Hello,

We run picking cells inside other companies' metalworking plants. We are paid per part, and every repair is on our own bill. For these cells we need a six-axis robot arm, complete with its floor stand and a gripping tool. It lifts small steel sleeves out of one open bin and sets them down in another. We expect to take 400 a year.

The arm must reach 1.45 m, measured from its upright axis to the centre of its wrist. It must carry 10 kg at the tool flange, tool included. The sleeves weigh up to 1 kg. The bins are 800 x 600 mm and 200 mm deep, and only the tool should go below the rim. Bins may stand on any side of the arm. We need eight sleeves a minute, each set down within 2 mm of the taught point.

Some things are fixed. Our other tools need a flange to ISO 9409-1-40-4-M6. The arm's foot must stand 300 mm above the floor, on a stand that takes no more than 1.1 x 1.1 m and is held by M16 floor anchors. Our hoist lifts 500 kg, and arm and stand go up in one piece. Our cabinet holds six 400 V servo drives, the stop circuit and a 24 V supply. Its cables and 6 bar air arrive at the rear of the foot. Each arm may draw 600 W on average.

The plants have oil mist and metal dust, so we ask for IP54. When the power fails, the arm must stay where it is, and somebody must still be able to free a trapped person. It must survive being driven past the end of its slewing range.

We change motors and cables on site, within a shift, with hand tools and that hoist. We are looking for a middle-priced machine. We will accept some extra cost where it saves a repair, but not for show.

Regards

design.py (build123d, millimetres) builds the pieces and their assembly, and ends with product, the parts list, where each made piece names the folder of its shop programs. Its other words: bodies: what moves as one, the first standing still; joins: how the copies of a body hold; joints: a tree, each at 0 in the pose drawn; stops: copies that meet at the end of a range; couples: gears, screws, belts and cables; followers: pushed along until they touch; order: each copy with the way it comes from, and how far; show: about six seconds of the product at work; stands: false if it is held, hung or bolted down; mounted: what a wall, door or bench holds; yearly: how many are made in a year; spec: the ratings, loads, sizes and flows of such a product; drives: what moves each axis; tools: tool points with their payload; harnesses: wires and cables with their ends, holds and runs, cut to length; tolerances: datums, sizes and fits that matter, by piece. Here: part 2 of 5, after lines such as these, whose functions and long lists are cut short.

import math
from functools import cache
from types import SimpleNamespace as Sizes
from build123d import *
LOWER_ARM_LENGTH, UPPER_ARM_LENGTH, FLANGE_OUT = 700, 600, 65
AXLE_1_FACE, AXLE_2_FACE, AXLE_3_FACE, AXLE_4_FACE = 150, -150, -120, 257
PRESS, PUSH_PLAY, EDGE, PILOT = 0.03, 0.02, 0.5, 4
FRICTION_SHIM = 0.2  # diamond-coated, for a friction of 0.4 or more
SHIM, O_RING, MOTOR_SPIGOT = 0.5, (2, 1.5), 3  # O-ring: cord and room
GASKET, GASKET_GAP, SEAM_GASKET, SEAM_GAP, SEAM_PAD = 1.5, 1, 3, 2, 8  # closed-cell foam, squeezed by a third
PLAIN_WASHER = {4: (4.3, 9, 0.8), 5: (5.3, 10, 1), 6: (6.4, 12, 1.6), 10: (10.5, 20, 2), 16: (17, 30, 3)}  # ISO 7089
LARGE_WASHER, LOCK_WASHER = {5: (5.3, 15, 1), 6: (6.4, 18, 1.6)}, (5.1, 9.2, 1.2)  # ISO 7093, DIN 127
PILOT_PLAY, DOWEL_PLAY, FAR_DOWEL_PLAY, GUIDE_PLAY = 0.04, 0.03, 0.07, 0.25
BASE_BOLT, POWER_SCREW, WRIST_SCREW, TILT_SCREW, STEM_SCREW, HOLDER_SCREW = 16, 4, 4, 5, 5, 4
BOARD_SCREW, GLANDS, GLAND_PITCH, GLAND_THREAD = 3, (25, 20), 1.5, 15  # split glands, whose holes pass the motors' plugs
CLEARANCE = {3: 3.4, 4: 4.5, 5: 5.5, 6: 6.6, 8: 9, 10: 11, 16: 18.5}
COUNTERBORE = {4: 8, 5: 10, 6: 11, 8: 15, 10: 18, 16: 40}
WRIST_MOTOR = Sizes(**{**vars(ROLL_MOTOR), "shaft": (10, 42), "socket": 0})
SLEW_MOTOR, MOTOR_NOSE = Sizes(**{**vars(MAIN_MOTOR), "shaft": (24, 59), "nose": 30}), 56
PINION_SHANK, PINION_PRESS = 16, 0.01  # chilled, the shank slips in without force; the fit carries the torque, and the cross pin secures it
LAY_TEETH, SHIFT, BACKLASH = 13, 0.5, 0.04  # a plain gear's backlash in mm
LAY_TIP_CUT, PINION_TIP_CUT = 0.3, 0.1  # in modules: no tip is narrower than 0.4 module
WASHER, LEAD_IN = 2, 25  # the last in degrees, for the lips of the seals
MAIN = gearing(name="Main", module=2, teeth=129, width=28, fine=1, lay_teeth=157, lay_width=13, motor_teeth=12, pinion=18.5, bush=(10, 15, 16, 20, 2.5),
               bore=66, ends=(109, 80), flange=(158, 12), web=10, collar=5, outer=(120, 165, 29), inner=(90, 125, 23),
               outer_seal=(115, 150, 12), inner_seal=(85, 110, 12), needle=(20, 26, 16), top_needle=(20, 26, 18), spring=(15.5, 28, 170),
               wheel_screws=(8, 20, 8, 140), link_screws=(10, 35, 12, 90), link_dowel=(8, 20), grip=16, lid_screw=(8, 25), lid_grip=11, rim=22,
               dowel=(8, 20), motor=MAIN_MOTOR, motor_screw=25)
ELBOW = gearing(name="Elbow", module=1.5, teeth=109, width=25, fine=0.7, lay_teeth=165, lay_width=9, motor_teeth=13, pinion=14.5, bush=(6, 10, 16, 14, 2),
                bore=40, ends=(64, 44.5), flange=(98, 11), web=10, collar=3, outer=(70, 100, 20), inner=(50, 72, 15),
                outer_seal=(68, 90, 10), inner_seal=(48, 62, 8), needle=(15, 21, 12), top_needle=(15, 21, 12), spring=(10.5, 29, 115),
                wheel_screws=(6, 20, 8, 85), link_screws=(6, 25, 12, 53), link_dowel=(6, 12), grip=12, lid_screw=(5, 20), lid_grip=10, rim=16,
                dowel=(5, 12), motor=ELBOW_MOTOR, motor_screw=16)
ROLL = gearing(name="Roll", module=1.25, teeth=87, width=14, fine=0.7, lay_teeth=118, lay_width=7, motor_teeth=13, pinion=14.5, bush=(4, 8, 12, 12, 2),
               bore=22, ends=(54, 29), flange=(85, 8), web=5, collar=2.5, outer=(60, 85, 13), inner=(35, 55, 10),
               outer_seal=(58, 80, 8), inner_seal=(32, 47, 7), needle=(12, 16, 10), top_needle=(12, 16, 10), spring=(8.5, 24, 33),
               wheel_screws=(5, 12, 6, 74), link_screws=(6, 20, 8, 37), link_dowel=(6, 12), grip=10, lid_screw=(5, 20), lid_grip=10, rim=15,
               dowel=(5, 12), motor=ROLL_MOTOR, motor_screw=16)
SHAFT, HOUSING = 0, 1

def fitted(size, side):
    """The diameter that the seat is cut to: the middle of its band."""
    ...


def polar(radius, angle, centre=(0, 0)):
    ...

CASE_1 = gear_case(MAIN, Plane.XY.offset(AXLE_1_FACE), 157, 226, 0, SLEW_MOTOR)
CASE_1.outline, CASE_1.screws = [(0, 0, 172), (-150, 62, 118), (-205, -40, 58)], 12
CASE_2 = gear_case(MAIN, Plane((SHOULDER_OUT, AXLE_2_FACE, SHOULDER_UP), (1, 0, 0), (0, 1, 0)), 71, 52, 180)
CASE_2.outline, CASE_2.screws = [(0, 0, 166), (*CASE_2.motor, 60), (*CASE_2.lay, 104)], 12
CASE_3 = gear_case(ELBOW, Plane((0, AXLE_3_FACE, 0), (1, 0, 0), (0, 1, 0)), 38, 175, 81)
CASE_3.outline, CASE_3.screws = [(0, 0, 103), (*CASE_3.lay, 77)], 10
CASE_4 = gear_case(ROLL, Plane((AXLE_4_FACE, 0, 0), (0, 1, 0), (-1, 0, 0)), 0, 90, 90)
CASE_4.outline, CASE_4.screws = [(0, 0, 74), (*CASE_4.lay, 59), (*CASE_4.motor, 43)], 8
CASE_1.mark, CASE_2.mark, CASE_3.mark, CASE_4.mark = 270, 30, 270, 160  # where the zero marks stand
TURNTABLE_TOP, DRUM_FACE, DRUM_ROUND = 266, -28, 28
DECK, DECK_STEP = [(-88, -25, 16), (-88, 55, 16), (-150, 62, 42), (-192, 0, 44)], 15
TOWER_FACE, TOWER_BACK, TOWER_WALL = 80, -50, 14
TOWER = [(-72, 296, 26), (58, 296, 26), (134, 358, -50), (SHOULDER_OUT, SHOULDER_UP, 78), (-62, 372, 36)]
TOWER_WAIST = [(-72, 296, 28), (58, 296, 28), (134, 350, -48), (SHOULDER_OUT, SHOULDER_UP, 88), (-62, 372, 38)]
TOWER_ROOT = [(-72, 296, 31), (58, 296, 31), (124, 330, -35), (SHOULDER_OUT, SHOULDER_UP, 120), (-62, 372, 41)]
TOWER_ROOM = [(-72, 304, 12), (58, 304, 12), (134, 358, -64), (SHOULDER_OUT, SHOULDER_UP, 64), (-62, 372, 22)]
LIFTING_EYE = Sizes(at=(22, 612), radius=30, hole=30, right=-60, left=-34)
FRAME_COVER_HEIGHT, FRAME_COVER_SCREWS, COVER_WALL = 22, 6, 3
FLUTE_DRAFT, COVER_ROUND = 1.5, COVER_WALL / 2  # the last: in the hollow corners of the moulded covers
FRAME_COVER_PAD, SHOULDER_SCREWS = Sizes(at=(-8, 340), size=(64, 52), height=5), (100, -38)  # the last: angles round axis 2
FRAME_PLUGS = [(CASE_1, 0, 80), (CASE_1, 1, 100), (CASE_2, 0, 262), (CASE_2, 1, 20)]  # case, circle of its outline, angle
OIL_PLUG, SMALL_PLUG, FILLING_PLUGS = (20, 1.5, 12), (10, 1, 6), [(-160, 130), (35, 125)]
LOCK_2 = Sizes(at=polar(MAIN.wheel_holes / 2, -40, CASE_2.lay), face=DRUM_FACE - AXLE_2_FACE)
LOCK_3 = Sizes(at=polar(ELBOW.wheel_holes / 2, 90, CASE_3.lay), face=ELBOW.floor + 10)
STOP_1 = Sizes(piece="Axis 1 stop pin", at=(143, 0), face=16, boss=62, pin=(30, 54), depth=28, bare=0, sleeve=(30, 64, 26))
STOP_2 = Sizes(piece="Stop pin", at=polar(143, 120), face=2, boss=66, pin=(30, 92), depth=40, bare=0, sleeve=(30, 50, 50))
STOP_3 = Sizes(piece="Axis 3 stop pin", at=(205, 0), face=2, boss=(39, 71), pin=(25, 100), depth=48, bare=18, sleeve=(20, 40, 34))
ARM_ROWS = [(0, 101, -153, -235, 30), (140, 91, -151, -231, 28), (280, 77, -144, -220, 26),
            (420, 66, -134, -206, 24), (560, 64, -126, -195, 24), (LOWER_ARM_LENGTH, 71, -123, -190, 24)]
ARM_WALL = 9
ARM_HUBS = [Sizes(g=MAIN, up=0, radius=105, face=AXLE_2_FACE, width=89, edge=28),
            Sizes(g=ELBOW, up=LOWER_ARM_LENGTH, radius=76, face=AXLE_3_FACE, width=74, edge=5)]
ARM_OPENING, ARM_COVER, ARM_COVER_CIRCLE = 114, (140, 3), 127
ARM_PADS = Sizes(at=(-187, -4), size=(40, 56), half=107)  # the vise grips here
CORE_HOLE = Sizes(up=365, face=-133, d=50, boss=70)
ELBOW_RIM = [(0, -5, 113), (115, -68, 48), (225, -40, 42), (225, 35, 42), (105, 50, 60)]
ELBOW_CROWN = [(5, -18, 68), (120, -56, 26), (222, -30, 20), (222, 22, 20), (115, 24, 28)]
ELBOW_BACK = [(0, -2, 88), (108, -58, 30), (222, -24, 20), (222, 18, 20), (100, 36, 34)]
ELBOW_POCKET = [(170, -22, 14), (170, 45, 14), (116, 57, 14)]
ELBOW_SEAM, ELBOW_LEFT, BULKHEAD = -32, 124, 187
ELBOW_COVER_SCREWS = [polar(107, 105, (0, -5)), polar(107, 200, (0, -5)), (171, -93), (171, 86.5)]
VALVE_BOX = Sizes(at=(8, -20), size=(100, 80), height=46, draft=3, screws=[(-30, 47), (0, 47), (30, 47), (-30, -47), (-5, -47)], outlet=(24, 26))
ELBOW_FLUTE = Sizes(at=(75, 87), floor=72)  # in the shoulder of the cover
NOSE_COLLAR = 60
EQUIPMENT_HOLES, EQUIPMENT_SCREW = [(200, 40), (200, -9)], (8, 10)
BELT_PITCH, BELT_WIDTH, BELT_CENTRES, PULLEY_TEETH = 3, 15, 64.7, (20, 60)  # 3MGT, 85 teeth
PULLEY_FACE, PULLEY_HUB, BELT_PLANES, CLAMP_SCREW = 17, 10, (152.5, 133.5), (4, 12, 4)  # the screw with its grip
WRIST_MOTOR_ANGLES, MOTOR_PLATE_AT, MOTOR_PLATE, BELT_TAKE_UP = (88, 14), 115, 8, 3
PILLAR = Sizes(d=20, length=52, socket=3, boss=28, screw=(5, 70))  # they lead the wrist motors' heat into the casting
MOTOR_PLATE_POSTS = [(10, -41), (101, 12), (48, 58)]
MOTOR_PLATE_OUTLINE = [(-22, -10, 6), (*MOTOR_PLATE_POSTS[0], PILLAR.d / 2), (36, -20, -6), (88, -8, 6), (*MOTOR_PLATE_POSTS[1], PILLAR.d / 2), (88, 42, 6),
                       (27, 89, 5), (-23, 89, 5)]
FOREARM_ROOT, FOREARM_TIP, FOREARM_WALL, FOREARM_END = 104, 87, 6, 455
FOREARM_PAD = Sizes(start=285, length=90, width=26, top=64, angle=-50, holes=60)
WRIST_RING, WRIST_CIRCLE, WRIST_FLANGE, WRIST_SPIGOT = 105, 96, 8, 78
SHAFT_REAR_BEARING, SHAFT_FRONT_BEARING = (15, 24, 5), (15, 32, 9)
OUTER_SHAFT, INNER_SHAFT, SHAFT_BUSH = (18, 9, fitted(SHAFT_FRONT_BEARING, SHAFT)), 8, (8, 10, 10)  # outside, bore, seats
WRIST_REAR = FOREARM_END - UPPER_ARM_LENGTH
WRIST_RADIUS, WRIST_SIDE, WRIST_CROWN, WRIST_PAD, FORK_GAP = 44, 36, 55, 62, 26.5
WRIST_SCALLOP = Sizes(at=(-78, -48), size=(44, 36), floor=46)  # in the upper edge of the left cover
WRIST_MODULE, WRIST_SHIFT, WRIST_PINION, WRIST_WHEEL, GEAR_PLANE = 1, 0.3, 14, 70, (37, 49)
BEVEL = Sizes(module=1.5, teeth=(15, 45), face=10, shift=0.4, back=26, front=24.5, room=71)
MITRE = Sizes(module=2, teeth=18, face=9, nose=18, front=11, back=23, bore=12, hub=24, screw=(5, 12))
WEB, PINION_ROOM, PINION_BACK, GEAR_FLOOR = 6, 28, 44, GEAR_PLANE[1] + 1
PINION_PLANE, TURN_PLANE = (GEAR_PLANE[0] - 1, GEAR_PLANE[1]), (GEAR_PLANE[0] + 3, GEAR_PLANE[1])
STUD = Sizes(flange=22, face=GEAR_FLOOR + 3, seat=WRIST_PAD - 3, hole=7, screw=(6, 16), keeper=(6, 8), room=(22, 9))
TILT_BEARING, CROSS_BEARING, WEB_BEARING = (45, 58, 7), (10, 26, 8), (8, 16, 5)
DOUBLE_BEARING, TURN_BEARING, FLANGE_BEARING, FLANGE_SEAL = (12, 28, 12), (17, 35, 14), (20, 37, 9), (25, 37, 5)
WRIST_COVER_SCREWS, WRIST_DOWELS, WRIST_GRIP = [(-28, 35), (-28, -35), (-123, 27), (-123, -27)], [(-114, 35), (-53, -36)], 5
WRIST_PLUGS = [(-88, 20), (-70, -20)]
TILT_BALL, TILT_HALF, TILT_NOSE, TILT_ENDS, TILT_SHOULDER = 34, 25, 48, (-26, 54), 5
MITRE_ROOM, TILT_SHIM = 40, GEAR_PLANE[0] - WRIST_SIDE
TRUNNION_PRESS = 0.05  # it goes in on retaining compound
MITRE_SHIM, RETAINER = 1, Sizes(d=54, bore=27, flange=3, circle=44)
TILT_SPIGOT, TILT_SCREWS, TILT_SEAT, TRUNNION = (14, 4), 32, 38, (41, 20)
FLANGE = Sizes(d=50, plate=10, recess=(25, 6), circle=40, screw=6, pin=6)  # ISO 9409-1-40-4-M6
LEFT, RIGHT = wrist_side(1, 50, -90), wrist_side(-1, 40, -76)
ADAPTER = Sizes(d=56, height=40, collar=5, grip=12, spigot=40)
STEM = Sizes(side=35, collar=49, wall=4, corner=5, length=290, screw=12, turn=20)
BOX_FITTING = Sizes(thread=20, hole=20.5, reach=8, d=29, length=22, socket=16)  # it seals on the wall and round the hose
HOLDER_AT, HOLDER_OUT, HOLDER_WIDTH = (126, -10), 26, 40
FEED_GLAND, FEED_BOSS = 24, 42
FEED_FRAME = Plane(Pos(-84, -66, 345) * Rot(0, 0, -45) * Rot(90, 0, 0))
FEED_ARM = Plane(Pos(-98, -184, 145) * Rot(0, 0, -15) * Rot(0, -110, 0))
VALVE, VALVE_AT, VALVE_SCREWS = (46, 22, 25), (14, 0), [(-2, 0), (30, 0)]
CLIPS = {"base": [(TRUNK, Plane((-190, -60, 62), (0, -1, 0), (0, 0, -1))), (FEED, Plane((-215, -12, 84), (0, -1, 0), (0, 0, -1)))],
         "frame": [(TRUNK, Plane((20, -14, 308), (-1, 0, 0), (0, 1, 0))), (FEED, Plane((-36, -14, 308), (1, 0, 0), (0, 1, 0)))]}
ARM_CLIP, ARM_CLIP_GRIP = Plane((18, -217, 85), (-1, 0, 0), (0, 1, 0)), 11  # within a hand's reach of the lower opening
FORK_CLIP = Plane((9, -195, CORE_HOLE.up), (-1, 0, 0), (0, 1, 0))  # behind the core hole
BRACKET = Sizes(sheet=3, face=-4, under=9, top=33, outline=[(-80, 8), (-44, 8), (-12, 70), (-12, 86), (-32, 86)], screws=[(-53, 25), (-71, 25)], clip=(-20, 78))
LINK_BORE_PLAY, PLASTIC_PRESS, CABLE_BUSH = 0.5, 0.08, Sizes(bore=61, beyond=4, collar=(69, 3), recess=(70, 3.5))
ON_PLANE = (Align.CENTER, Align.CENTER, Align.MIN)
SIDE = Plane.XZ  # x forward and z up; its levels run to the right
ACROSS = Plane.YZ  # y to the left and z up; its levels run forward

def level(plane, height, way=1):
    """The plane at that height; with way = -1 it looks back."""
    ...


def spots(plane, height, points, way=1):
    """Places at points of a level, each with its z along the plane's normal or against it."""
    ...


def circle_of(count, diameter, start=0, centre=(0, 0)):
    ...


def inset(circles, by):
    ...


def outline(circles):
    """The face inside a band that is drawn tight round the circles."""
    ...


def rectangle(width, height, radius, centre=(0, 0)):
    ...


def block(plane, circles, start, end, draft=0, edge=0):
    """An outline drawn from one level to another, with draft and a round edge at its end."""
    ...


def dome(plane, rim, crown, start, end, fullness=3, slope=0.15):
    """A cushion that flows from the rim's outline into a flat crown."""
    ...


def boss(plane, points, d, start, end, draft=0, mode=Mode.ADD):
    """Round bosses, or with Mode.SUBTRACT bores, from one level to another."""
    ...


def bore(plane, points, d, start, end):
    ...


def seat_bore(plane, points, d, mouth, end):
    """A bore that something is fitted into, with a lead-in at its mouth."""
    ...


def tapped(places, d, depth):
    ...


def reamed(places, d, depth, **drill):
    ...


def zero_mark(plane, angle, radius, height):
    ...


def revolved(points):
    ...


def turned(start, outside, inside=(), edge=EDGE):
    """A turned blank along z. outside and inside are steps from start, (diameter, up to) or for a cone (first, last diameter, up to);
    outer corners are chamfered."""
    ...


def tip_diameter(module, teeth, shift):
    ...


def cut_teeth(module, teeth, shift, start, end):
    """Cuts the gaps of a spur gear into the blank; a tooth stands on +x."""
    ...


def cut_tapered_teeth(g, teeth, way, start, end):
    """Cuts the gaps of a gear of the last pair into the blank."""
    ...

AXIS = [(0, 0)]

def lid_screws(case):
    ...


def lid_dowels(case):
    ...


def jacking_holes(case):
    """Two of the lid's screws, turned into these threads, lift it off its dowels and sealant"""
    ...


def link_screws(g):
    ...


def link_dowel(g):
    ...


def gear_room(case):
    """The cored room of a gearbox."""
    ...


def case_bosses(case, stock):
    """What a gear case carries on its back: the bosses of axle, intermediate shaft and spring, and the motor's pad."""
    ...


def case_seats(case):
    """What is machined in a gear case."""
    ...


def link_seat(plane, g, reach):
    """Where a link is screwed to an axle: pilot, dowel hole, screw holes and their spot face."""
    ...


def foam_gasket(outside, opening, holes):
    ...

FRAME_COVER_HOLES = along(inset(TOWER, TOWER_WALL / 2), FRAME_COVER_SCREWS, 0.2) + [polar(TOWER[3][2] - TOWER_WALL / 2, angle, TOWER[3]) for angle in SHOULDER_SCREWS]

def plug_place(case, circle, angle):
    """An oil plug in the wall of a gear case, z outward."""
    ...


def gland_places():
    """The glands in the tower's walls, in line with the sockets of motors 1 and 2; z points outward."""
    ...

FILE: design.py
def frame_casting(stock=0):
    eye = LIFTING_EYE
    with BuildPart() as frame:
        add(block(CASE_1.plane, CASE_1.outline, MAIN.split - stock, TURNTABLE_TOP - AXLE_1_FACE, edge=16))
        add(block(CASE_2.plane, CASE_2.outline, MAIN.split - stock, DRUM_FACE - AXLE_2_FACE, edge=DRUM_ROUND))
        loft([SIDE.offset(-y) * outline(c) for y, c in ((TOWER_BACK, TOWER_ROOT), (20, TOWER_WAIST), (TOWER_FACE, TOWER))])
        if stock:
            add(block(SIDE, TOWER, -TOWER_FACE, -TOWER_FACE - stock))
        add(block(Plane.XY, rectangle(184, 122, 12, (-7, 14)), TURNTABLE_TOP - 4, TURNTABLE_TOP + 22))
        add(block(Plane.XY, DECK, TURNTABLE_TOP - 4, TURNTABLE_TOP + DECK_STEP, draft=8, edge=5))
        add(block(SIDE, [(*eye.at, eye.radius), (40, 530, 32), (110, 606, 32)], -eye.right, -eye.left, edge=5))
        bore(SIDE, [eye.at], eye.hole, -eye.right, -eye.left)
        add(block(SIDE, TOWER_ROOM, -TOWER_FACE - 10, -TOWER_BACK - TOWER_WALL, edge=5), mode=Mode.SUBTRACT)
        for place in gland_places():
            boss(Plane(place), AXIS, GLANDS[0] + 10, 0, -14)
        boss(FEED_FRAME, AXIS, FEED_GLAND + 12, -FEED_BOSS, 0)
        for case in (CASE_1, CASE_2):
            case_bosses(case, stock)
        boss(CASE_1.plane, [CASE_1.lay], 42, MAIN.needle_ends[1], MAIN.pocket_ends[1] + 5, draft=3)  # it runs into the motor's pad
        for bundle, plane in CLIPS["frame"]:
            clip_boss(plane, 24)
        for case in (CASE_1, CASE_2):
            add(gear_room(case), mode=Mode.SUBTRACT)
            bore(case.plane, AXIS, MAIN.inner[0] - 4, MAIN.floor - 1, MAIN.top + 3)
    return frame.part


def make_frame():
    with BuildPart() as frame:
        add(frame_casting())
        for case in (CASE_1, CASE_2):
            case_seats(case)
        bore(CASE_1.plane, [CASE_1.motor], MOTOR_NOSE + 2, CASE_1.motor_at, CASE_1.motor_at - MOTOR_SPIGOT - SLEW_MOTOR.nose - 2)
        tapped(spots(SIDE, -TOWER_FACE, FRAME_COVER_HOLES, -1), 5, 11)
        bore(Plane.XY, FILLING_PLUGS, SMALL_PLUG[0], TURNTABLE_TOP, AXLE_1_FACE + MAIN.floor)
        bore(CASE_2.plane, [LOCK_2.at], SMALL_PLUG[0], LOCK_2.face, MAIN.floor - 1)
        for plug in FRAME_PLUGS:
            bore(Plane(plug_place(*plug)), AXIS, OIL_PLUG[0], 1, -MAIN.rim - 3)
        for place, d in zip(gland_places(), 2 * GLANDS):
            bore(Plane(place), AXIS, d, 0, -30)
        bore(FEED_FRAME, AXIS, FEED_GLAND, 0, -FEED_BOSS - 14)
        clip_holes("frame")
    return frame.part


def screw_wells(points, floor, top, d, edge):
    """The room of the flutes in a moulded cover that its screws lie in; d is their width at the floor."""
    mouth = d / 2 + abs(top - floor) * math.tan(math.radians(FLUTE_DRAFT))
    with BuildPart() as well:
        Cone(mouth, d / 2, abs(top - floor), align=ON_PLANE)
        if edge:
            fillet(well.edges().sort_by(Axis.Z)[-1], edge)
    return [place * well.part for place in spots(SIDE, top, points)]


def cut_flutes(form, wells, inside):
    """Inside the cover, the flutes run into the wall with a round."""
    add(wells, mode=Mode.SUBTRACT)
    if inside:
        rim, corners = form.faces().sort_by(Axis.Y)[0].edges(), Compound(form.edges(Select.NEW))
        fillet([edge for edge in form.edges() if edge not in rim and corners.distance_to(edge @ 0.5) < 0.01], COVER_ROUND)


def frame_cover_form(wall=0):
    """The outside of the frame's cover, or with a wall its inside."""
    with BuildPart() as form:
        add(block(SIDE, inset(TOWER, wall), 0, wall - FRAME_COVER_HEIGHT, draft=3, edge=14 - wall))
        pad, top = FRAME_COVER_PAD, wall - FRAME_COVER_HEIGHT
        add(block(SIDE, inset(rectangle(*pad.size, 12, pad.at), wall / 2), top, top - pad.height, draft=30, edge=5 - wall))
        fillet(form.faces().filter_by(Axis.Y).sort_by(Axis.Y)[1].inner_wires()[0].edges(), COVER_ROUND + wall)
        cut_flutes(form, screw_wells(FRAME_COVER_HOLES, wall - COVER_WALL, -FRAME_COVER_HEIGHT, 16 + 2 * wall, 0 if wall else COVER_ROUND), wall)
    return form.part


def make_frame_cover():
    with BuildPart() as cover:
        add(frame_cover_form())
        add(frame_cover_form(COVER_WALL), mode=Mode.SUBTRACT)
        bore(SIDE, FRAME_COVER_HOLES, 6, 0, -COVER_WALL)
    return cover.part


def make_frame_gasket():
    return foam_gasket([TOWER], inset(TOWER, TOWER_WALL + 2), FRAME_COVER_HOLES)


# ================================================================ gear case lids
def lid_stops(case):
    return [STOP_1] * (case is CASE_1) + [STOP_2] * (case is CASE_2)


def lid_casting(case, stock=0):
    g = case.g
    plate = g.lid_grip + g.lid_screw[0]
    with BuildPart() as lid:
        if case is CASE_4:
            add(dome(Plane.XY, case.outline, [(0, 0, NOSE_COLLAR + 2), (*case.lay, 40), (case.motor[0] - 3, case.motor[1] - 3, 27)], g.split, 8))
            boss(Plane.XY, AXIS, 2 * NOSE_COLLAR - 4, 9, 2, draft=10)
        else:
            add(block(Plane.XY, case.outline, g.split, g.split - plate, draft=2, edge=2))
            add(dome(Plane.XY, inset(case.outline, g.rim), inset(case.outline, g.rim + 16), g.split - plate + 1, g.split - plate - 4, 2))
            boss(Plane.XY, AXIS, g.outer[1] + 16, g.split - plate + 1, 2, draft=15)
            boss(Plane.XY, [case.lay], g.needle[1] + 10, g.split - plate + 1, g.pocket_ends[0] - 7, draft=15)
        for stop in lid_stops(case):
            boss(Plane.XY, [stop.at], stop.boss, g.split + stock, stop.face, draft=5)
        if stock:
            add(block(Plane.XY, inset(case.outline, -0.6), g.split + stock, g.split, draft=2))
        add(turned(0, [(g.outer_seal[1] - 7, g.outer_at + 3), (g.outer[1] - 7, g.split + 10)], edge=0), mode=Mode.SUBTRACT)
    return lid.part


def lid_plugs(case):
    """Filling and draining plugs of the two gearboxes in the upper arm."""
    return {ELBOW.name: [polar(76, 270), polar(42, 70, case.lay)], ROLL.name: [(76, -22), (66, 48)]}.get(case.g.name, [])


def lid_face(case):
    return 8 if case is CASE_4 else case.g.split - case.g.lid_grip - case.g.lid_screw[0] - 4


def lid_dowel_holes(g):
    """The dowels of the large lids stand far apart: the first locates, and the second has room for the error in their distance."""
    return g.dowel[0] + DOWEL_PLAY, g.dowel[0] + (FAR_DOWEL_PLAY if g is MAIN else DOWEL_PLAY)


def make_lid(case):
    g, flat = case.g, Plane.XY
    with BuildPart() as lid:
        add(lid_casting(case))
        seat_bore(flat, AXIS, fitted(g.outer, HOUSING), g.split, g.outer_at - SHIM)
        seat_bore(flat, AXIS, g.outer_seal[1], 2, g.outer_at)
        seat_bore(flat, [case.lay], fitted(g.needle, HOUSING), g.split, g.needle_ends[0])
        bore(flat, [case.lay], g.needle[0] + 0.5, g.needle_ends[0], g.pocket_ends[0])
        bore(flat, jacking_holes(case), g.lid_screw[0], g.split, 0)
        zero_mark(flat, case.mark, *((NOSE_COLLAR - 1.5, 5) if case is CASE_4 else (g.outer[1] / 2 + 9.5, 8)))
        bore(flat, lid_screws(case), CLEARANCE[g.lid_screw[0]], g.split, 0)
        bore(flat, lid_screws(case), 16 if case is CASE_4 else COUNTERBORE[g.lid_screw[0]], g.split - g.lid_grip, 0)
        for at, d in zip(lid_dowels(case), lid_dowel_holes(g)):
            bore(flat, [at], d, g.split, 0)
        if lid_plugs(case):
            bore(flat, lid_plugs(case), SMALL_PLUG[0], g.split, 0)
        for stop in lid_stops(case):
            seat_bore(flat, [stop.at], stop.pin[0], stop.face, stop.face + stop.depth)
    return lid.part


def stop_pin(stop):
    (d, length), seat = stop.pin, stop.sleeve[0]
    return turned(0, [(d + PRESS, stop.depth + stop.bare - 5), (d + PRESS, seat, stop.depth + stop.bare), (seat, length)] if stop.bare else [(d + PRESS, length)], edge=1.5)


def make_stop_pin():
    return stop_pin(STOP_2)


def make_axis_1_stop_pin():
    return stop_pin(STOP_1)


def make_axis_3_stop_pin():
    return stop_pin(STOP_3)


def make_axis_1_lid():
    return make_lid(CASE_1)


def make_axis_2_lid():
    return make_lid(CASE_2)


def make_axis_3_lid():
    return make_lid(CASE_3)


def make_axis_4_lid():
    return make_lid(CASE_4)


# ================================================================ gearing of axes 1 to 4
def axle_mouth(g):
    """An axle's bore at the link's end, where the main axles have a recess for the cable bush's collar"""
    return CABLE_BUSH.recess[0] if g is MAIN else g.bore


def make_axle(g):
    """The seals run on tracks that are smaller than the bearings' seats, behind a cone that opens their lips."""
    tracks = (g.outer_seal[0], g.inner_seal[0])
    cones = [round((track - end) / 2 / math.tan(math.radians(LEAD_IN)), 1) for track, end in zip(tracks, g.ends)]
    inside = [(g.bore, g.top - SHAFT_REAR_BEARING[2]), (fitted(SHAFT_REAR_BEARING, HOUSING), g.top)] if g is ROLL else [(g.bore, g.top)]
    if g is MAIN:
        inside.insert(0, (axle_mouth(g), CABLE_BUSH.recess[1] - PILOT))
    with BuildPart() as axle:
        add(turned(-PILOT, [(g.ends[0], 1), (g.ends[0], tracks[0], 1 + cones[0]), (tracks[0], g.outer_at - SHIM), (fitted(g.outer, SHAFT), g.shoulder_at),
                            (g.outer[0] + 2 * g.collar, g.split + 1), (g.flange[0], g.web_at - FRICTION_SHIM), (g.wheel_pilot - PUSH_PLAY, g.floor - SHIM * (g is MAIN)),
                            (fitted(g.inner, SHAFT), g.floor + g.inner[2]), (tracks[1], g.top - cones[1]), (tracks[1], g.ends[1], g.top)], inside))
        bore(Plane.XY, circle_of(*g.wheel_screws[2:]), g.wheel_screws[0], g.split, g.web_at)
        tapped(spots(Plane.XY, -PILOT, link_screws(g), -1), g.link_screws[0], g.link_screws[1] - g.grip + 0.5)
        reamed(spots(Plane.XY, -PILOT, link_dowel(g), -1), g.link_dowel[0], g.link_dowel[1] / 2)
    return axle.part


def make_final_wheel(g):
    low, recess = g.rim_top - g.width, round(g.module * (g.teeth - 14))
    with BuildPart() as wheel:
        add(turned(low, [(tip_diameter(g.module, g.teeth, -SHIFT), g.rim_top)],
                   [(recess, g.web_at), (g.wheel_pilot, g.web_at + g.web), (recess, g.rim_top)]))
        bore(Plane.XY, circle_of(*g.wheel_screws[2:]), CLEARANCE[g.wheel_screws[0]], low, g.rim_top)
        cut_tapered_teeth(g, g.teeth, 1, low - 1, g.rim_top + 1)
    return wheel.part


def make_intermediate_shaft(g):
    low, journal, tip = g.lay_teeth_at, g.needle[0], tip_diameter(g.module, LAY_TEETH, SHIFT)
    with BuildPart() as shaft:
        add(turned(g.lay_ends[0], [(journal, low), (tip - 2 * LAY_TIP_CUT * g.module, tip, g.rim_top), (tip, g.lay_wheel_at),
                                   (g.wheel_fit, g.lay_wheel_at + g.lay_width), (journal, g.lay_ends[1])]))
        cut_tapered_teeth(g, LAY_TEETH, -1, low - 0.1, g.lay_wheel_at + 0.1)
    return shaft.part


def make_intermediate_wheel(g):
    with BuildPart() as wheel:
        add(turned(0, [(tip_diameter(g.fine, g.lay_teeth, -SHIFT), g.lay_width)], [(g.wheel_seat, g.lay_width)]))
        bore(Plane.XY, circle_of(6, g.wheel_holes), g.needle[0] + 2, 0, g.lay_width)
        cut_teeth(g.fine, g.lay_teeth, -SHIFT, 0, g.lay_width)
    return wheel.part


def make_motor_pinion(g):
    with BuildPart() as pinion:
        add(turned(-g.pinion, [(tip_diameter(g.fine, g.motor_teeth, SHIFT - PINION_TIP_CUT), 0), (g.motor.socket + PINION_PRESS, PINION_SHANK)]))
        bore(ACROSS, [(0, PINION_SHANK / 2)], g.motor.pin[0], -g.motor.socket, g.motor.socket)
        cut_teeth(g.fine, g.motor_teeth, SHIFT, -g.pinion, 0)
    return pinion.part


def make_main_axle():
    return make_axle(MAIN)


def make_main_final_wheel():
    return make_final_wheel(MAIN)


def make_main_intermediate_shaft():
    return make_intermediate_shaft(MAIN)


def make_main_intermediate_wheel():
    return make_intermediate_wheel(MAIN)


def make_elbow_axle():
    return make_axle(ELBOW)


def make_elbow_final_wheel():
    return make_final_wheel(ELBOW)


def make_elbow_intermediate_shaft():
    return make_intermediate_shaft(ELBOW)


def make_elbow_intermediate_wheel():
    return make_intermediate_wheel(ELBOW)


def make_roll_axle():
    return make_axle(ROLL)


def make_roll_final_wheel():
    return make_final_wheel(ROLL)


def make_roll_intermediate_shaft():
    return make_intermediate_shaft(ROLL)


def make_roll_intermediate_wheel():
    return make_intermediate_wheel(ROLL)


def make_main_motor_pinion():
    return make_motor_pinion(MAIN)


def make_small_motor_pinion():
    return make_motor_pinion(ELBOW)


# ================================================================ lower arm
def hub_plane(hub):
    return Plane((0, hub.face, hub.up), (1, 0, 0), (0, 1, 0))


CORE_HOLE_PLANE = hub_plane(CORE_HOLE)
ARM_COVER_HOLES = circle_of(4, ARM_COVER_CIRCLE, 45)


def arm_beam(wall=0):
    with BuildPart() as beam:
        loft([Plane.XY.offset(up) * outline(inset(rectangle(2 * half, inner - outer, corner, (0, (inner + outer) / 2)), wall))
              for up, half, inner, outer, corner in ARM_ROWS])
    return beam.part


def barrel(plane, radius, start, end, start_edge, end_edge):
    with BuildPart() as body:
        boss(plane, AXIS, 2 * radius, start, end)
        for at, edge in ((start, start_edge), (end, end_edge)):
            centre = plane.from_local_coords((0, 0, at))
            fillet([e for e in body.edges().filter_by(GeomType.CIRCLE) if (e.arc_center - centre).length < 0.01], edge)
    return body.part


def lower_arm_casting(stock=0):
    with BuildPart() as arm:
        add(arm_beam())
        for hub in ARM_HUBS:
            add(barrel(hub_plane(hub), hub.radius, -1.5, 1.5 - hub.width, 12, hub.edge))
            boss(hub_plane(hub), AXIS, hub.g.outer[0] + 30, -5, stock)
            boss(hub_plane(hub), AXIS, ARM_COVER[0], 5 - hub.width, -hub.width - stock)
        boss(CORE_HOLE_PLANE, AXIS, CORE_HOLE.boss, -11, stock)
        for way in (1, -1):
            add(block(ACROSS, rectangle(*ARM_PADS.size, 6, ARM_PADS.at), way * 95, way * ARM_PADS.half, edge=1))
        add(arm_beam(ARM_WALL), mode=Mode.SUBTRACT)
        for hub in ARM_HUBS:
            plane, seat = hub_plane(hub), -PILOT - hub.g.grip
            add(barrel(plane, hub.radius - ARM_WALL - 2, -11, 11 - hub.width, 4, max(hub.edge - ARM_WALL, 4)), mode=Mode.SUBTRACT)
            boss(plane, AXIS, hub.g.outer[0] + 12, -8, seat - 2)
            boss(plane, ARM_COVER_HOLES, 12, 6 - hub.width, 17 - hub.width)
            bore(plane, AXIS, hub.g.bore - 8, stock, seat - 3)
            bore(plane, AXIS, ARM_OPENING, 20 - hub.width, -hub.width - stock)
        bore(CORE_HOLE_PLANE, AXIS, CORE_HOLE.d - 6, stock, -25)
        for plane in (ARM_CLIP, FORK_CLIP):
            clip_boss(plane, ARM_CLIP_GRIP, 18)
        boss(FEED_ARM, AXIS, FEED_GLAND + 10, -18, 0)
    return arm.part


def make_lower_arm():
    with BuildPart() as arm:
        add(lower_arm_casting())
        for hub in ARM_HUBS:
            link_seat(hub_plane(hub), hub.g, 3)
            tapped(spots(hub_plane(hub), -hub.width, ARM_COVER_HOLES, -1), 5, 10.5)
        for hub, case in zip(ARM_HUBS, (CASE_2, CASE_3)):
            zero_mark(hub_plane(hub), case.mark, hub.radius, -17)
        bore(CORE_HOLE_PLANE, AXIS, CORE_HOLE.d, 0, -25)
        bore(FEED_ARM, AXIS, FEED_GLAND, 0, -30)
        for plane in (ARM_CLIP, FORK_CLIP):
            bore(plane, AXIS, CLEARANCE[5], 0, -ARM_CLIP_GRIP)
            bore(plane, AXIS, COUNTERBORE[5], -ARM_CLIP_GRIP, -3 * ARM_CLIP_GRIP)
    return arm.part


def make_lower_arm_cover():
    with BuildPart() as cover:
        Cylinder(ARM_COVER[0] / 2, ARM_COVER[1], align=ON_PLANE)
        bore(Plane.XY, ARM_COVER_HOLES, CLEARANCE[5], 0, ARM_COVER[1])
    return cover.part


def make_lower_arm_gasket():
    with BuildPart() as foam:
        Cylinder(ARM_COVER[0] / 2, GASKET, align=ON_PLANE)
        bore(Plane.XY, AXIS, ARM_OPENING - 4, 0, GASKET)
        bore(Plane.XY, ARM_COVER_HOLES, PLAIN_WASHER[5][1], 0, GASKET)
    return foam.part


# ================================================================ upper arm
WRIST_MOTORS = [polar(BELT_CENTRES, angle) for angle in WRIST_MOTOR_ANGLES]
POST_FACE = MOTOR_PLATE_AT + MOTOR_PLATE + PILLAR.length
BOX_PLANE = Plane((VALVE_BOX.at[0], ELBOW_LEFT, VALVE_BOX.at[1]), (-1, 0, 0), (0, 1, 0))
HOLDER_PLANE = Plane((HOLDER_AT[0], ELBOW_LEFT, HOLDER_AT[1]), (-1, 0, 0), (0, 1, 0)).rotated((0, 16, 0))
HOLDER_SCREWS, TOOL_HOLDER_SCREWS = [(-24, 0), (24, 0)], [(-32, 0), (32, 0)]
COVER_FOOT = ELBOW_SEAM + SEAM_GAP


def elbow_skin(wall=0):
    return dome(SIDE, inset(ELBOW_RIM, wall), inset(ELBOW_CROWN, wall / 3), -ELBOW_SEAM, wall - ELBOW_LEFT, slope=0.22)


def upper_arm_casting(stock=0):
    right = AXLE_3_FACE + ELBOW.split
    with BuildPart() as housing:
        add(elbow_skin())
        split(bisect_by=ACROSS.offset(BULKHEAD))
        add(dome(SIDE, inset(ELBOW_RIM, -1), ELBOW_BACK, -ELBOW_SEAM, -right - 1, 2.4))
        split(bisect_by=ACROSS.offset(AXLE_4_FACE - ROLL.split + stock), keep=Keep.BOTTOM)
        add(block(CASE_4.plane, CASE_4.outline, ROLL.split - stock, ROLL.floor + 4, edge=10))
        add(block(CASE_3.plane, CASE_3.outline, ELBOW.split - stock, ELBOW_SEAM - AXLE_3_FACE - 0.5, edge=8))
        add(block(SIDE, ELBOW_POCKET, -ELBOW_SEAM, -right - 11, draft=2, edge=5), mode=Mode.SUBTRACT)
        add(block(CASE_3.plane, rectangle(*STOP_3.boss, 17, STOP_3.at), STOP_3.face, ELBOW.split + 6, draft=-2))
        for case in (CASE_3, CASE_4):
            case_bosses(case, stock)
        boss(SIDE, ELBOW_COVER_SCREWS, SEAM_PAD, 1 - ELBOW_SEAM, -COVER_FOOT)
        boss(ACROSS, MOTOR_PLATE_POSTS, PILLAR.boss, BULKHEAD + 1, POST_FACE - PILLAR.socket, draft=2)
        boss(CASE_3.plane, AXIS, 2 * (CASE_3.outline[0][2] - ELBOW.rim + 3), ELBOW.floor + 1, ELBOW.floor + 6)
        boss(CASE_3.plane, [LOCK_3.at], 20, ELBOW.floor + 1, LOCK_3.face, draft=6)
        add(block(SIDE, [(*at, 9) for at in BRACKET.screws], -ELBOW_SEAM, -BRACKET.face - stock, draft=3))
        for case in (CASE_3, CASE_4):
            add(gear_room(case), mode=Mode.SUBTRACT)
            bore(case.plane, AXIS, case.g.inner[0] - 4, case.g.floor - 1, case.g.top + 3)
    return housing.part

def make_upper_arm_housing():
    with BuildPart() as housing:
        add(upper_arm_casting())
        for case in (CASE_3, CASE_4):
            case_seats(case)
        tapped(spots(SIDE, -COVER_FOOT, ELBOW_COVER_SCREWS, -1), 4, 10.5)
        bore(ACROSS, MOTOR_PLATE_POSTS, PILLAR.d, POST_FACE - PILLAR.socket, POST_FACE)
        tapped(spots(ACROSS, POST_FACE, MOTOR_PLATE_POSTS, -1), PILLAR.screw[0], 11.5)
        reamed(spots(CASE_3.plane, STOP_3.face, [STOP_3.at], -1), STOP_3.pin[0], STOP_3.depth)
        bore(CASE_3.plane, [LOCK_3.at], SMALL_PLUG[0], LOCK_3.face, ELBOW.floor - 1)
        tapped(spots(SIDE, -ELBOW_LEFT, EQUIPMENT_HOLES, -1), *EQUIPMENT_SCREW)
        tapped(spots(SIDE, -BRACKET.face, BRACKET.screws, -1), 5, 10.5)
    return housing.part


def elbow_cover_form(wall=0):
    """The outside of the elbow's cover, or with a wall its inside, before it is cut off at the bulkhead."""
    with BuildPart() as form:
        add(elbow_skin(wall))
        split(bisect_by=SIDE.offset(-COVER_FOOT), keep=Keep.BOTTOM)
        cut_flutes(form, screw_wells(ELBOW_COVER_SCREWS, -COVER_FOOT + wall - COVER_WALL, -ELBOW_LEFT, 15 + 2 * wall, 0 if wall else COVER_ROUND)
                   + screw_wells([ELBOW_FLUTE.at], wall - ELBOW_FLUTE.floor, -ELBOW_LEFT, 15 + 2 * wall, COVER_ROUND + wall), wall)
    return form.part


def elbow_cover_holes(mode=Mode.SUBTRACT):
    boss(SIDE, ELBOW_COVER_SCREWS, 5, -COVER_FOOT, -COVER_FOOT - COVER_WALL, mode=mode)
    boss(BOX_PLANE, VALVE_BOX.screws, CLEARANCE[4], 0, -COVER_WALL, mode=mode)
    boss(BOX_PLANE, AXIS, 30, 0, -COVER_WALL, mode=mode)
    boss(HOLDER_PLANE, HOLDER_SCREWS, CLEARANCE[4], 0, -COVER_WALL, mode=mode)


def make_elbow_cover():
    with BuildPart() as cover:
        add(elbow_cover_form())
        add(elbow_cover_form(COVER_WALL), mode=Mode.SUBTRACT)
        split(bisect_by=ACROSS.offset(BULKHEAD - SEAM_GAP), keep=Keep.BOTTOM)
        elbow_cover_holes()
    return cover.part


def make_elbow_gasket():
    with BuildPart() as foam:
        add(block(Plane.XY, ELBOW_RIM, 0, SEAM_GASKET))
        add(block(Plane.XY, inset(ELBOW_RIM, 8), 0, SEAM_GASKET), mode=Mode.SUBTRACT)
        boss(Plane.XY, ELBOW_COVER_SCREWS, 22, 0, SEAM_GASKET)
        add(block(Plane.XY, ELBOW_RIM, 0, SEAM_GASKET), mode=Mode.INTERSECT)
        split(bisect_by=ACROSS.offset(BULKHEAD), keep=Keep.BOTTOM)
        bore(Plane.XY, ELBOW_COVER_SCREWS, SEAM_PAD + 0.5, 0, SEAM_GASKET)
    return foam.part


def make_sealing_strip():
    """It is stuck to the bulkhead, where the elbow cover's front edge comes to lie."""
    with BuildPart() as strip:
        add(elbow_skin())
        add(elbow_skin(5), mode=Mode.SUBTRACT)
        with Locations((BULKHEAD, ELBOW_SEAM + SEAM_GASKET, 0)):
            Box(SEAM_GASKET, 200, 300, align=(Align.MAX, Align.MIN, Align.CENTER), mode=Mode.INTERSECT)
    return strip.part


VALVE_BOX_LIP = rectangle(VALVE_BOX.size[0] - 22, VALVE_BOX.size[1] + 28, 6)


def make_valve_box_gasket():
    walls = rectangle(*VALVE_BOX.size, 10)
    return foam_gasket([walls, VALVE_BOX_LIP], inset(walls, 6), VALVE_BOX.screws)


def valve_box_form():
    width, height = VALVE_BOX.size
    with BuildPart() as form:
        add(block(Plane.XY, rectangle(width, height, 10), 0, VALVE_BOX.height, draft=VALVE_BOX.draft, edge=4))
        add(block(Plane.XY, VALVE_BOX_LIP, 0, COVER_WALL, draft=3))
    return form.part


def make_valve_box():
    """The box for the gripper's valve, open toward the elbow cover, with a lip that its screws pass."""
    with BuildPart() as box:
        add(valve_box_form())
        add(block(Plane.XY, inset(rectangle(*VALVE_BOX.size, 10), COVER_WALL), 0, VALVE_BOX.height - COVER_WALL, draft=VALVE_BOX.draft, edge=1.5), mode=Mode.SUBTRACT)
        bore(Plane.XY, VALVE_BOX.screws, CLEARANCE[4], 0, COVER_WALL)
        bore(Plane.XY, VALVE_SCREWS, CLEARANCE[3], COVER_WALL, VALVE_BOX.height)
        bore(SIDE, [VALVE_BOX.outlet], BOX_FITTING.hole, 0, VALVE_BOX.size[1])
    return box.part


def make_motor_plate():
    with BuildPart() as plate:
        add(block(Plane.XY, MOTOR_PLATE_OUTLINE, 0, MOTOR_PLATE))
        bore(Plane.XY, AXIS, 34, 0, MOTOR_PLATE)
        bore(Plane.XY, WRIST_MOTORS, WRIST_MOTOR.pilot + BELT_TAKE_UP + 1, 0, MOTOR_PLATE)
        bore(Plane.XY, [p for at in WRIST_MOTORS for p in circle_of(4, WRIST_MOTOR.circle, 45, at)], WRIST_MOTOR.screw, 0, MOTOR_PLATE)
        bore(Plane.XY, MOTOR_PLATE_POSTS, PILLAR.screw[0] + 1, 0, MOTOR_PLATE)
    return plate.part


def pillar_blank():
    return turned(0, [(PILLAR.d - 0.2, PILLAR.length)])


def make_pillar():
    with BuildPart() as pillar:
        add(pillar_blank())
        bore(Plane.XY, AXIS, PILLAR.screw[0] + 1, 0, PILLAR.length)
    return pillar.part


# ================================================================ forearm, drawn along z from axle 4
FOREARM_LENGTH = FOREARM_END - AXLE_4_FACE
PAD_PLANE = Plane((0, 0, FOREARM_PAD.start + FOREARM_PAD.length / 2 - AXLE_4_FACE), (0, 0, 1), (1, 0, 0))
WRIST_SCREWS = circle_of(4, WRIST_CIRCLE, 45) + circle_of(2, WRIST_CIRCLE, 90)
FOREARM_HOLES = Plane.XY.rotated((0, 0, -FOREARM_PAD.angle))


def forearm_outside(stock=0):
    neck = FOREARM_LENGTH - WRIST_FLANGE
    with BuildPart() as tube:
        with BuildSketch(Plane.XZ):
            with BuildLine():
                ThreePointArc((FOREARM_ROOT / 2, 0), ((FOREARM_ROOT + FOREARM_TIP) / 4 - 2, neck / 2), (FOREARM_TIP / 2, neck))
                Polyline((FOREARM_TIP / 2, neck), (WRIST_RING / 2, neck), (WRIST_RING / 2, FOREARM_LENGTH + stock), (0, FOREARM_LENGTH + stock), (0, 0), (FOREARM_ROOT / 2, 0))
            make_face()
        revolve(axis=Axis.Z)
        if stock:
            boss(Plane.XY, AXIS, FOREARM_ROOT, 0, -stock)
        add(block(PAD_PLANE, rectangle(FOREARM_PAD.length, FOREARM_PAD.width, 6), 40, FOREARM_PAD.top, draft=2, edge=2))
    return tube.part


def forearm_casting(stock=0):
    root, floor = FOREARM_ROOT / 2 - FOREARM_WALL - 1, PILOT + ROLL.grip + 2
    with BuildPart() as tube:
        add(forearm_outside(stock))
        add(revolved([(0, floor), (root - 4, floor), (root, floor + 4), (FOREARM_TIP / 2 - FOREARM_WALL - 1, FOREARM_LENGTH - 20),
                      (FOREARM_TIP / 2 - FOREARM_WALL - 1, FOREARM_LENGTH + 10), (0, FOREARM_LENGTH + 10)]), mode=Mode.SUBTRACT)
    return tube.part


def make_forearm_tube():
    with BuildPart() as tube:
        add(forearm_casting())
        link_seat(level(FOREARM_HOLES, 0, -1), ROLL, 3)
        zero_mark(level(FOREARM_HOLES, 0, -1), CASE_4.mark, FOREARM_ROOT / 2 - 0.4, -6)
        seat_bore(Plane.XY, AXIS, WRIST_SPIGOT, FOREARM_LENGTH, FOREARM_LENGTH - PILOT - 1)
        bore(FOREARM_HOLES, WRIST_SCREWS, CLEARANCE[WRIST_SCREW], FOREARM_LENGTH, FOREARM_LENGTH - WRIST_FLANGE)
        tapped(spots(PAD_PLANE, FOREARM_PAD.top, circle_of(2, FOREARM_PAD.holes)), 6, 11)
    return tube.part


SHAFT_START = BELT_PLANES[0] - PULLEY_FACE / 2
OUTER_SHAFT_END = UPPER_ARM_LENGTH + LEFT.cross - PINION_BACK + 8
INNER_SHAFT_START, INNER_SHAFT_END = BELT_PLANES[1] - PULLEY_FACE / 2 - PULLEY_HUB, UPPER_ARM_LENGTH + RIGHT.cross - 25


def make_outer_drive_shaft():
    d, hollow, seat = OUTER_SHAFT
    length, front = OUTER_SHAFT_END - SHAFT_START, 8 + SHAFT_FRONT_BEARING[2]
    return turned(0, [(seat, 37), (d, length - front), (seat, length)],
                  [(SHAFT_BUSH[1], SHAFT_BUSH[2] + 1), (hollow, length - SHAFT_BUSH[2] - 1), (SHAFT_BUSH[1], length)])


def make_inner_drive_shaft():
    """Its rear end has a cone that opens the seal's lip."""
    return turned(0, [(INNER_SHAFT - 1.5, INNER_SHAFT, 2), (INNER_SHAFT, INNER_SHAFT_END - INNER_SHAFT_START)])


# ================================================================ wrist
WRIST_OUTLINE = [(0, 0, WRIST_RADIUS), (-127, WRIST_RADIUS - 12, 12), (-127, 12 - WRIST_RADIUS, 12)]
WRIST_COVER_RIM = [(0, 0, WRIST_RADIUS), (-92, 14, 30), (-120, 31, 10), (-120, -31, 10), (-92, -14, 30)]
WRIST_SEAT_END = -131
WRIST_TOP = WRIST_RADIUS + 1
SHAFT_SHOULDER = LEFT.cross - PINION_BACK + SHIM
RETAINER_SCREWS = circle_of(3, RETAINER.circle, 90)


def wrist_casting(stock=0):
    ring = WRIST_RING / 2
    with BuildPart() as housing:
        loft([SIDE.offset(y) * outline(inset(WRIST_OUTLINE, -swell)) for y, swell in ((-WRIST_SIDE - 5, -1), (0, 3.5), (WRIST_SIDE + 5, -1))])
        with Locations(ACROSS):
            add(revolved([(0, WRIST_REAR - PILOT - stock), (ring, WRIST_REAR - PILOT - stock), (ring, WRIST_REAR + 8), (ring - 9, WRIST_REAR + 50), (0, WRIST_REAR + 50)]))
        for side in (LEFT, RIGHT):
            with Locations(side.plane.location * Pos(WRIST_SEAT_END + stock, 0, WRIST_SIDE + stock)):
                Box(200, 130, 30, align=(Align.MIN, Align.CENTER, Align.MIN), mode=Mode.SUBTRACT)
            bore(side.plane, [(side.cross, 0)], BEVEL.room - 5, WEB + 2, WRIST_CROWN)
        with BuildSketch(SIDE) as gap:
            Polygon((-TILT_BALL - 2, 9), (-TILT_BALL - 2, -9), (-59, -60), (60, -60), (60, 60), (-59, 60), align=None)
            fillet(gap.vertices().filter_by_position(Axis.Y, -10, 10), 30)
        extrude(amount=FORK_GAP, both=True, mode=Mode.SUBTRACT)
    return housing.part


def make_wrist_housing():
    with BuildPart() as housing:
        add(wrist_casting())
        with Locations(ACROSS):
            add(turned(WRIST_REAR - PILOT, [(WRIST_RING + 2, WRIST_REAR)], [(WRIST_SPIGOT - PILOT_PLAY, WRIST_REAR)], edge=0), mode=Mode.SUBTRACT)
        seat_bore(ACROSS, AXIS, fitted(SHAFT_FRONT_BEARING, HOUSING), WRIST_REAR - PILOT, SHAFT_SHOULDER)
        bore(ACROSS, AXIS, PINION_ROOM, WRIST_REAR, RIGHT.cross - 23)
        tapped(spots(ACROSS, WRIST_REAR, WRIST_SCREWS, -1), WRIST_SCREW, 9.5)
        tapped(spots(ACROSS, WRIST_REAR - PILOT, RETAINER_SCREWS, -1), WRIST_SCREW, 10.5)
        for side in (LEFT, RIGHT):
            bore(side.plane, [(side.cross, 0)], BEVEL.room, WEB, WRIST_SIDE)
            seat_bore(side.plane, [(side.cross, 0)], fitted(WEB_BEARING, HOUSING), WEB, WEB - WEB_BEARING[2])
            bore(side.plane, [(side.cross, 0)], WEB_BEARING[1] - 3, WEB - WEB_BEARING[2] - 0.4, WEB)
            seat_bore(side.plane, AXIS, fitted(TILT_BEARING, HOUSING), WRIST_SIDE, WRIST_SIDE - TILT_BEARING[2])
            bore(side.plane, AXIS, TILT_BEARING[1] - 4, 0, WRIST_SIDE)
            bore(side.plane, [side.idler], STUD.room[0], WRIST_SIDE, WRIST_SIDE - STUD.room[1])
            bore(side.plane, WRIST_COVER_SCREWS[:2], WRIST_SCREW, FORK_GAP, WRIST_SIDE)
            tapped(spots(side.plane, WRIST_SIDE, WRIST_COVER_SCREWS[2:]), WRIST_SCREW, 9)
            reamed(spots(side.plane, WRIST_SIDE, WRIST_DOWELS), 4, 6)
        zero_mark(RIGHT.plane, 0, WRIST_RADIUS + 0.8, WRIST_SIDE - 4)
        bore(Plane.XY, WRIST_PLUGS, SMALL_PLUG[0], 30, WRIST_CROWN)
        bore(Plane.XY, WRIST_PLUGS, SMALL_PLUG[0] + 6, WRIST_TOP - 1, WRIST_CROWN)
    return housing.part


def make_bearing_retainer():
    """Keeps the drive shafts' front bearing in its seat against the thrust of the bevel gears."""
    reach = LEFT.cross - PINION_BACK - SHAFT_FRONT_BEARING[2] - (WRIST_REAR - PILOT) - SHIM
    with BuildPart() as retainer:
        add(turned(-RETAINER.flange, [(RETAINER.d, 0), (SHAFT_FRONT_BEARING[1] - 0.2, reach)], [(RETAINER.bore, reach)]))
        bore(Plane.XY, RETAINER_SCREWS, CLEARANCE[WRIST_SCREW], -RETAINER.flange, 0)
    return retainer.part


def wrist_cover_casting(side, stock=0):
    crown = [(0, 0, 34), (-84, 12, 22), (-106, 18, 9), (-106, -18, 9), (-84, -12, 22)]
    with BuildPart() as cover:
        add(dome(Plane.XY, WRIST_COVER_RIM, crown, WRIST_SIDE, WRIST_CROWN))
        add(block(Plane.XY, [(0, 0, 20), (*side.idler, 18), (LEFT.cross, 0, 20)], WRIST_CROWN - 1, WRIST_PAD, draft=15, edge=2))
        if side is LEFT:
            add(block(Plane.XY, rectangle(*WRIST_SCALLOP.size, 12, WRIST_SCALLOP.at), WRIST_CROWN + 1, WRIST_SCALLOP.floor, draft=10, edge=3), mode=Mode.SUBTRACT)
        if stock:
            add(block(Plane.XY, inset(WRIST_COVER_RIM, -0.6), WRIST_SIDE - stock, WRIST_SIDE, draft=2))
    return cover.part


def gear_pockets(side):
    """Centre and diameter of the rooms for wheel, idler and pinion."""
    return [(AXIS[0], WRIST_WHEEL + 5), (side.idler, side.teeth + 5), ((side.cross, 0), CROSS_BEARING[1] + 4)]


def make_wrist_cover(side):
    with BuildPart() as cover:
        add(wrist_cover_casting(side))
        for at, d in gear_pockets(side):
            bore(Plane.XY, [at], d, WRIST_SIDE, GEAR_FLOOR)
        seat_bore(Plane.XY, [(side.cross, 0)], fitted(CROSS_BEARING, HOUSING), GEAR_FLOOR, GEAR_FLOOR + CROSS_BEARING[2])
        bore(Plane.XY, [(side.cross, 0)], CROSS_BEARING[1] - 4, GEAR_FLOOR, GEAR_FLOOR + CROSS_BEARING[2] + EDGE)
        bore(Plane.XY, [side.idler], STUD.flange + 2, GEAR_FLOOR, STUD.face + FRICTION_SHIM)
        bore(Plane.XY, [side.idler], STUD.hole, STUD.face, WRIST_PAD)
        bore(Plane.XY, [side.idler], LARGE_WASHER[STUD.screw[0]][1] + 2, STUD.seat, WRIST_PAD)
        bore(Plane.XY, WRIST_COVER_SCREWS, CLEARANCE[WRIST_SCREW], WRIST_SIDE, WRIST_CROWN)
        bore(Plane.XY, WRIST_COVER_SCREWS, COUNTERBORE[WRIST_SCREW], WRIST_SIDE + WRIST_GRIP, WRIST_CROWN)
        reamed(spots(Plane.XY, WRIST_SIDE, WRIST_DOWELS, -1), 4 + DOWEL_PLAY, 4.5)
    return cover.part


def make_left_wrist_cover():
    return make_wrist_cover(LEFT)


def make_right_wrist_cover():
    return make_wrist_cover(RIGHT)


def make_cross_shaft():
    with BuildPart() as shaft:
        add(turned(WEB - WEB_BEARING[2], [(fitted(WEB_BEARING, SHAFT), BEVEL.back), (12, PINION_PLANE[0]),
                                          (tip_diameter(WRIST_MODULE, WRIST_PINION, WRIST_SHIFT), GEAR_PLANE[1]), (CROSS_BEARING[0] + 2, GEAR_FLOOR - SHIM),
                                          (fitted(CROSS_BEARING, SHAFT), GEAR_FLOOR + CROSS_BEARING[2])], edge=0.3))
        cut_teeth(WRIST_MODULE, WRIST_PINION, WRIST_SHIFT, *PINION_PLANE)
    return shaft.part


def make_idler(side):
    with BuildPart() as idler:
        add(turned(GEAR_PLANE[0], [(tip_diameter(WRIST_MODULE, side.teeth, -WRIST_SHIFT), GEAR_PLANE[1])], [(fitted(DOUBLE_BEARING, HOUSING), GEAR_PLANE[1])]))
        cut_teeth(WRIST_MODULE, side.teeth, -WRIST_SHIFT, *GEAR_PLANE)
    return idler.part


def make_axis_5_idler():
    return make_idler(LEFT)


def make_axis_6_idler():
    return make_idler(RIGHT)


def idler_pin_blank():
    return turned(GEAR_PLANE[0] + 0.3, [(fitted(DOUBLE_BEARING, SHAFT), GEAR_PLANE[1]), (DOUBLE_BEARING[0] + 4, GEAR_FLOOR), (STUD.flange, STUD.face)], edge=0.3)


def make_idler_pin():
    """Its flange is drawn against the cover by a screw from outside, which has room to shift in its hole. A second screw clamps the bearing on it."""
    with BuildPart() as pin:
        add(idler_pin_blank())
        bore(Plane.XY, AXIS, STUD.screw[0], GEAR_PLANE[0], STUD.face)
    return pin.part


def make_tilt_wheel():
    screws = circle_of(4, TILT_SCREWS, 45)
    with BuildPart() as wheel:
        add(turned(TILT_HALF - TILT_SPIGOT[1], [(TILT_SPIGOT[0] - PUSH_PLAY, TILT_HALF + FRICTION_SHIM), (fitted(TILT_BEARING, SHAFT), GEAR_PLANE[0]),
                                                (tip_diameter(WRIST_MODULE, WRIST_WHEEL, WRIST_SHIFT), GEAR_PLANE[1])]))
        bore(Plane.XY, screws, CLEARANCE[5], TILT_HALF, TILT_SEAT)
        bore(Plane.XY, screws, COUNTERBORE[5], TILT_SEAT, GEAR_PLANE[1])
        cut_teeth(WRIST_MODULE, WRIST_WHEEL, WRIST_SHIFT, *GEAR_PLANE)
    return wheel.part


MITRE_STUB, MITRE_SEAT, MITRE_SHANK = MITRE.front + 0.5, MITRE.back + MITRE_SHIM, MITRE.bore + PRESS


def mitre_thread():
    """For the screw that draws a mitre gear, its shim and the bearings' inner rings against the shaft's shoulder."""
    tapped(spots(Plane.XY, MITRE_STUB, AXIS, -1), *MITRE.screw)


def turn_wheel_blank():
    """The wheel runs in the trunnion's double-row bearing alone."""
    return turned(MITRE_STUB, [(MITRE_SHANK, MITRE_SEAT + 0.4), (fitted(TURN_BEARING, SHAFT), MITRE_SEAT + TURN_BEARING[2]), (TURN_BEARING[0] + 4, TURN_PLANE[0]),
                               (tip_diameter(WRIST_MODULE, WRIST_WHEEL, WRIST_SHIFT), TURN_PLANE[1])], edge=0.3)


def make_turn_wheel():
    with BuildPart() as wheel:
        add(turn_wheel_blank())
        mitre_thread()
        cut_teeth(WRIST_MODULE, WRIST_WHEEL, WRIST_SHIFT, *TURN_PLANE)
    return wheel.part


def make_trunnion():
    top = TURN_PLANE[0] - 0.5
    return turned(TRUNNION[1], [(TRUNNION[0] + TRUNNION_PRESS, TILT_HALF), (fitted(TILT_BEARING, SHAFT), WRIST_SIDE), (TILT_BEARING[0] + 4, top)],
                  [(fitted(TURN_BEARING, HOUSING), MITRE_SEAT + TURN_BEARING[2]), (TURN_BEARING[1] - 4, top)], edge=0.3)


FLANGE_SCREWS = circle_of(4, FLANGE.circle, 45)
FLANGE_BEARINGS = [MITRE_SEAT + k * (FLANGE_BEARING[2] + TILT_SHOULDER) for k in (0, 1)]
TILT_SIDE = Plane((0, 0, 0), (0, 0, 1), (1, 0, 0))  # the tilt body is drawn along z, with the tilt axis along x


def tilt_body_blank():
    rear, front = TILT_ENDS
    with BuildPart() as body:
        Sphere(TILT_BALL)
        split(bisect_by=Plane.XY.offset(rear))
        add(turned(0, [(TILT_NOSE, front)], edge=1))
        bore(Plane.XY, AXIS, FLANGE_BEARING[1] - 4, rear, front)
        bore(Plane.XY, AXIS, fitted(FLANGE_BEARING, HOUSING), rear, FLANGE_BEARINGS[1] - TILT_SHOULDER)
        bore(Plane.XY, AXIS, fitted(FLANGE_BEARING, HOUSING), FLANGE_BEARINGS[1], front)
        bore(Plane.XY, AXIS, MITRE_ROOM, rear, MITRE_ROOM / 2 - 1)
    return body.part


def make_tilt_body():
    with BuildPart() as body:
        add(tilt_body_blank())
        Box(2 * TILT_HALF, 200, 200, mode=Mode.INTERSECT)
        bore(TILT_SIDE, AXIS, TRUNNION[0], 0, -TILT_HALF)
        bore(TILT_SIDE, AXIS, TILT_SPIGOT[0], 0, TILT_HALF)
        bore(TILT_SIDE, circle_of(4, TILT_SCREWS, 45), TILT_SCREW, 0, TILT_HALF)
        zero_mark(Plane.XY, 180, TILT_NOSE / 2, TILT_ENDS[1] - 4.5)
    return body.part


def tool_flange_blank():
    with BuildPart() as flange:
        add(turned(MITRE_STUB, [(MITRE_SHANK, FLANGE_BEARINGS[0] + 0.4), (fitted(FLANGE_BEARING, SHAFT), FLANGE_BEARINGS[1] + FLANGE_BEARING[2]),
                                (FLANGE_SEAL[0], FLANGE_OUT - FLANGE.plate), (FLANGE.d, FLANGE_OUT)]))
        bore(Plane.XY, AXIS, FLANGE.recess[0], FLANGE_OUT - FLANGE.recess[1], FLANGE_OUT)
    return flange.part


def make_tool_flange():
    back = FLANGE_OUT - FLANGE.plate
    with BuildPart() as flange:
        add(tool_flange_blank())
        mitre_thread()
        zero_mark(Plane.XY, 180, FLANGE.d / 2, back + 4)
        bore(Plane.XY, FLANGE_SCREWS, FLANGE.screw, back, FLANGE_OUT)
        bore(Plane.XY, circle_of(1, FLANGE.circle, 90), FLANGE.pin, back, FLANGE_OUT)
    return flange.part


# ================================================================ tool
STEM_BORE, STEM_PLAY = STEM.side - 2 * STEM.wall, 0.25
STEM_FACE = Plane.YZ.rotated((0, 0, STEM.turn))


def make_tool_adapter():
    with BuildPart() as adapter:
        add(turned(-PILOT, [(FLANGE.recess[0] - PILOT_PLAY, 0), (ADAPTER.d, ADAPTER.height - ADAPTER.collar), (STEM_BORE - STEM_PLAY, ADAPTER.height + ADAPTER.spigot)], edge=1))
        bore(Plane.XY, FLANGE_SCREWS, CLEARANCE[FLANGE.screw], 0, ADAPTER.grip)
        bore(Plane.XY, FLANGE_SCREWS, COUNTERBORE[FLANGE.screw], ADAPTER.grip, ADAPTER.height)
        reamed(spots(Plane.XY, 0, circle_of(1, FLANGE.circle, 90), -1), FLANGE.pin + DOWEL_PLAY, 8)
        bore(STEM_FACE, [(0, ADAPTER.height + STEM.screw)], STEM_SCREW, -STEM.side, STEM.side)
    return adapter.part


def make_stem_collar():
    with BuildPart() as collar:
        Cylinder(STEM.collar / 2, ADAPTER.collar, align=ON_PLANE)
        bore(Plane.XY, AXIS, STEM_BORE + 0.2, 0, ADAPTER.collar)
    return collar.part
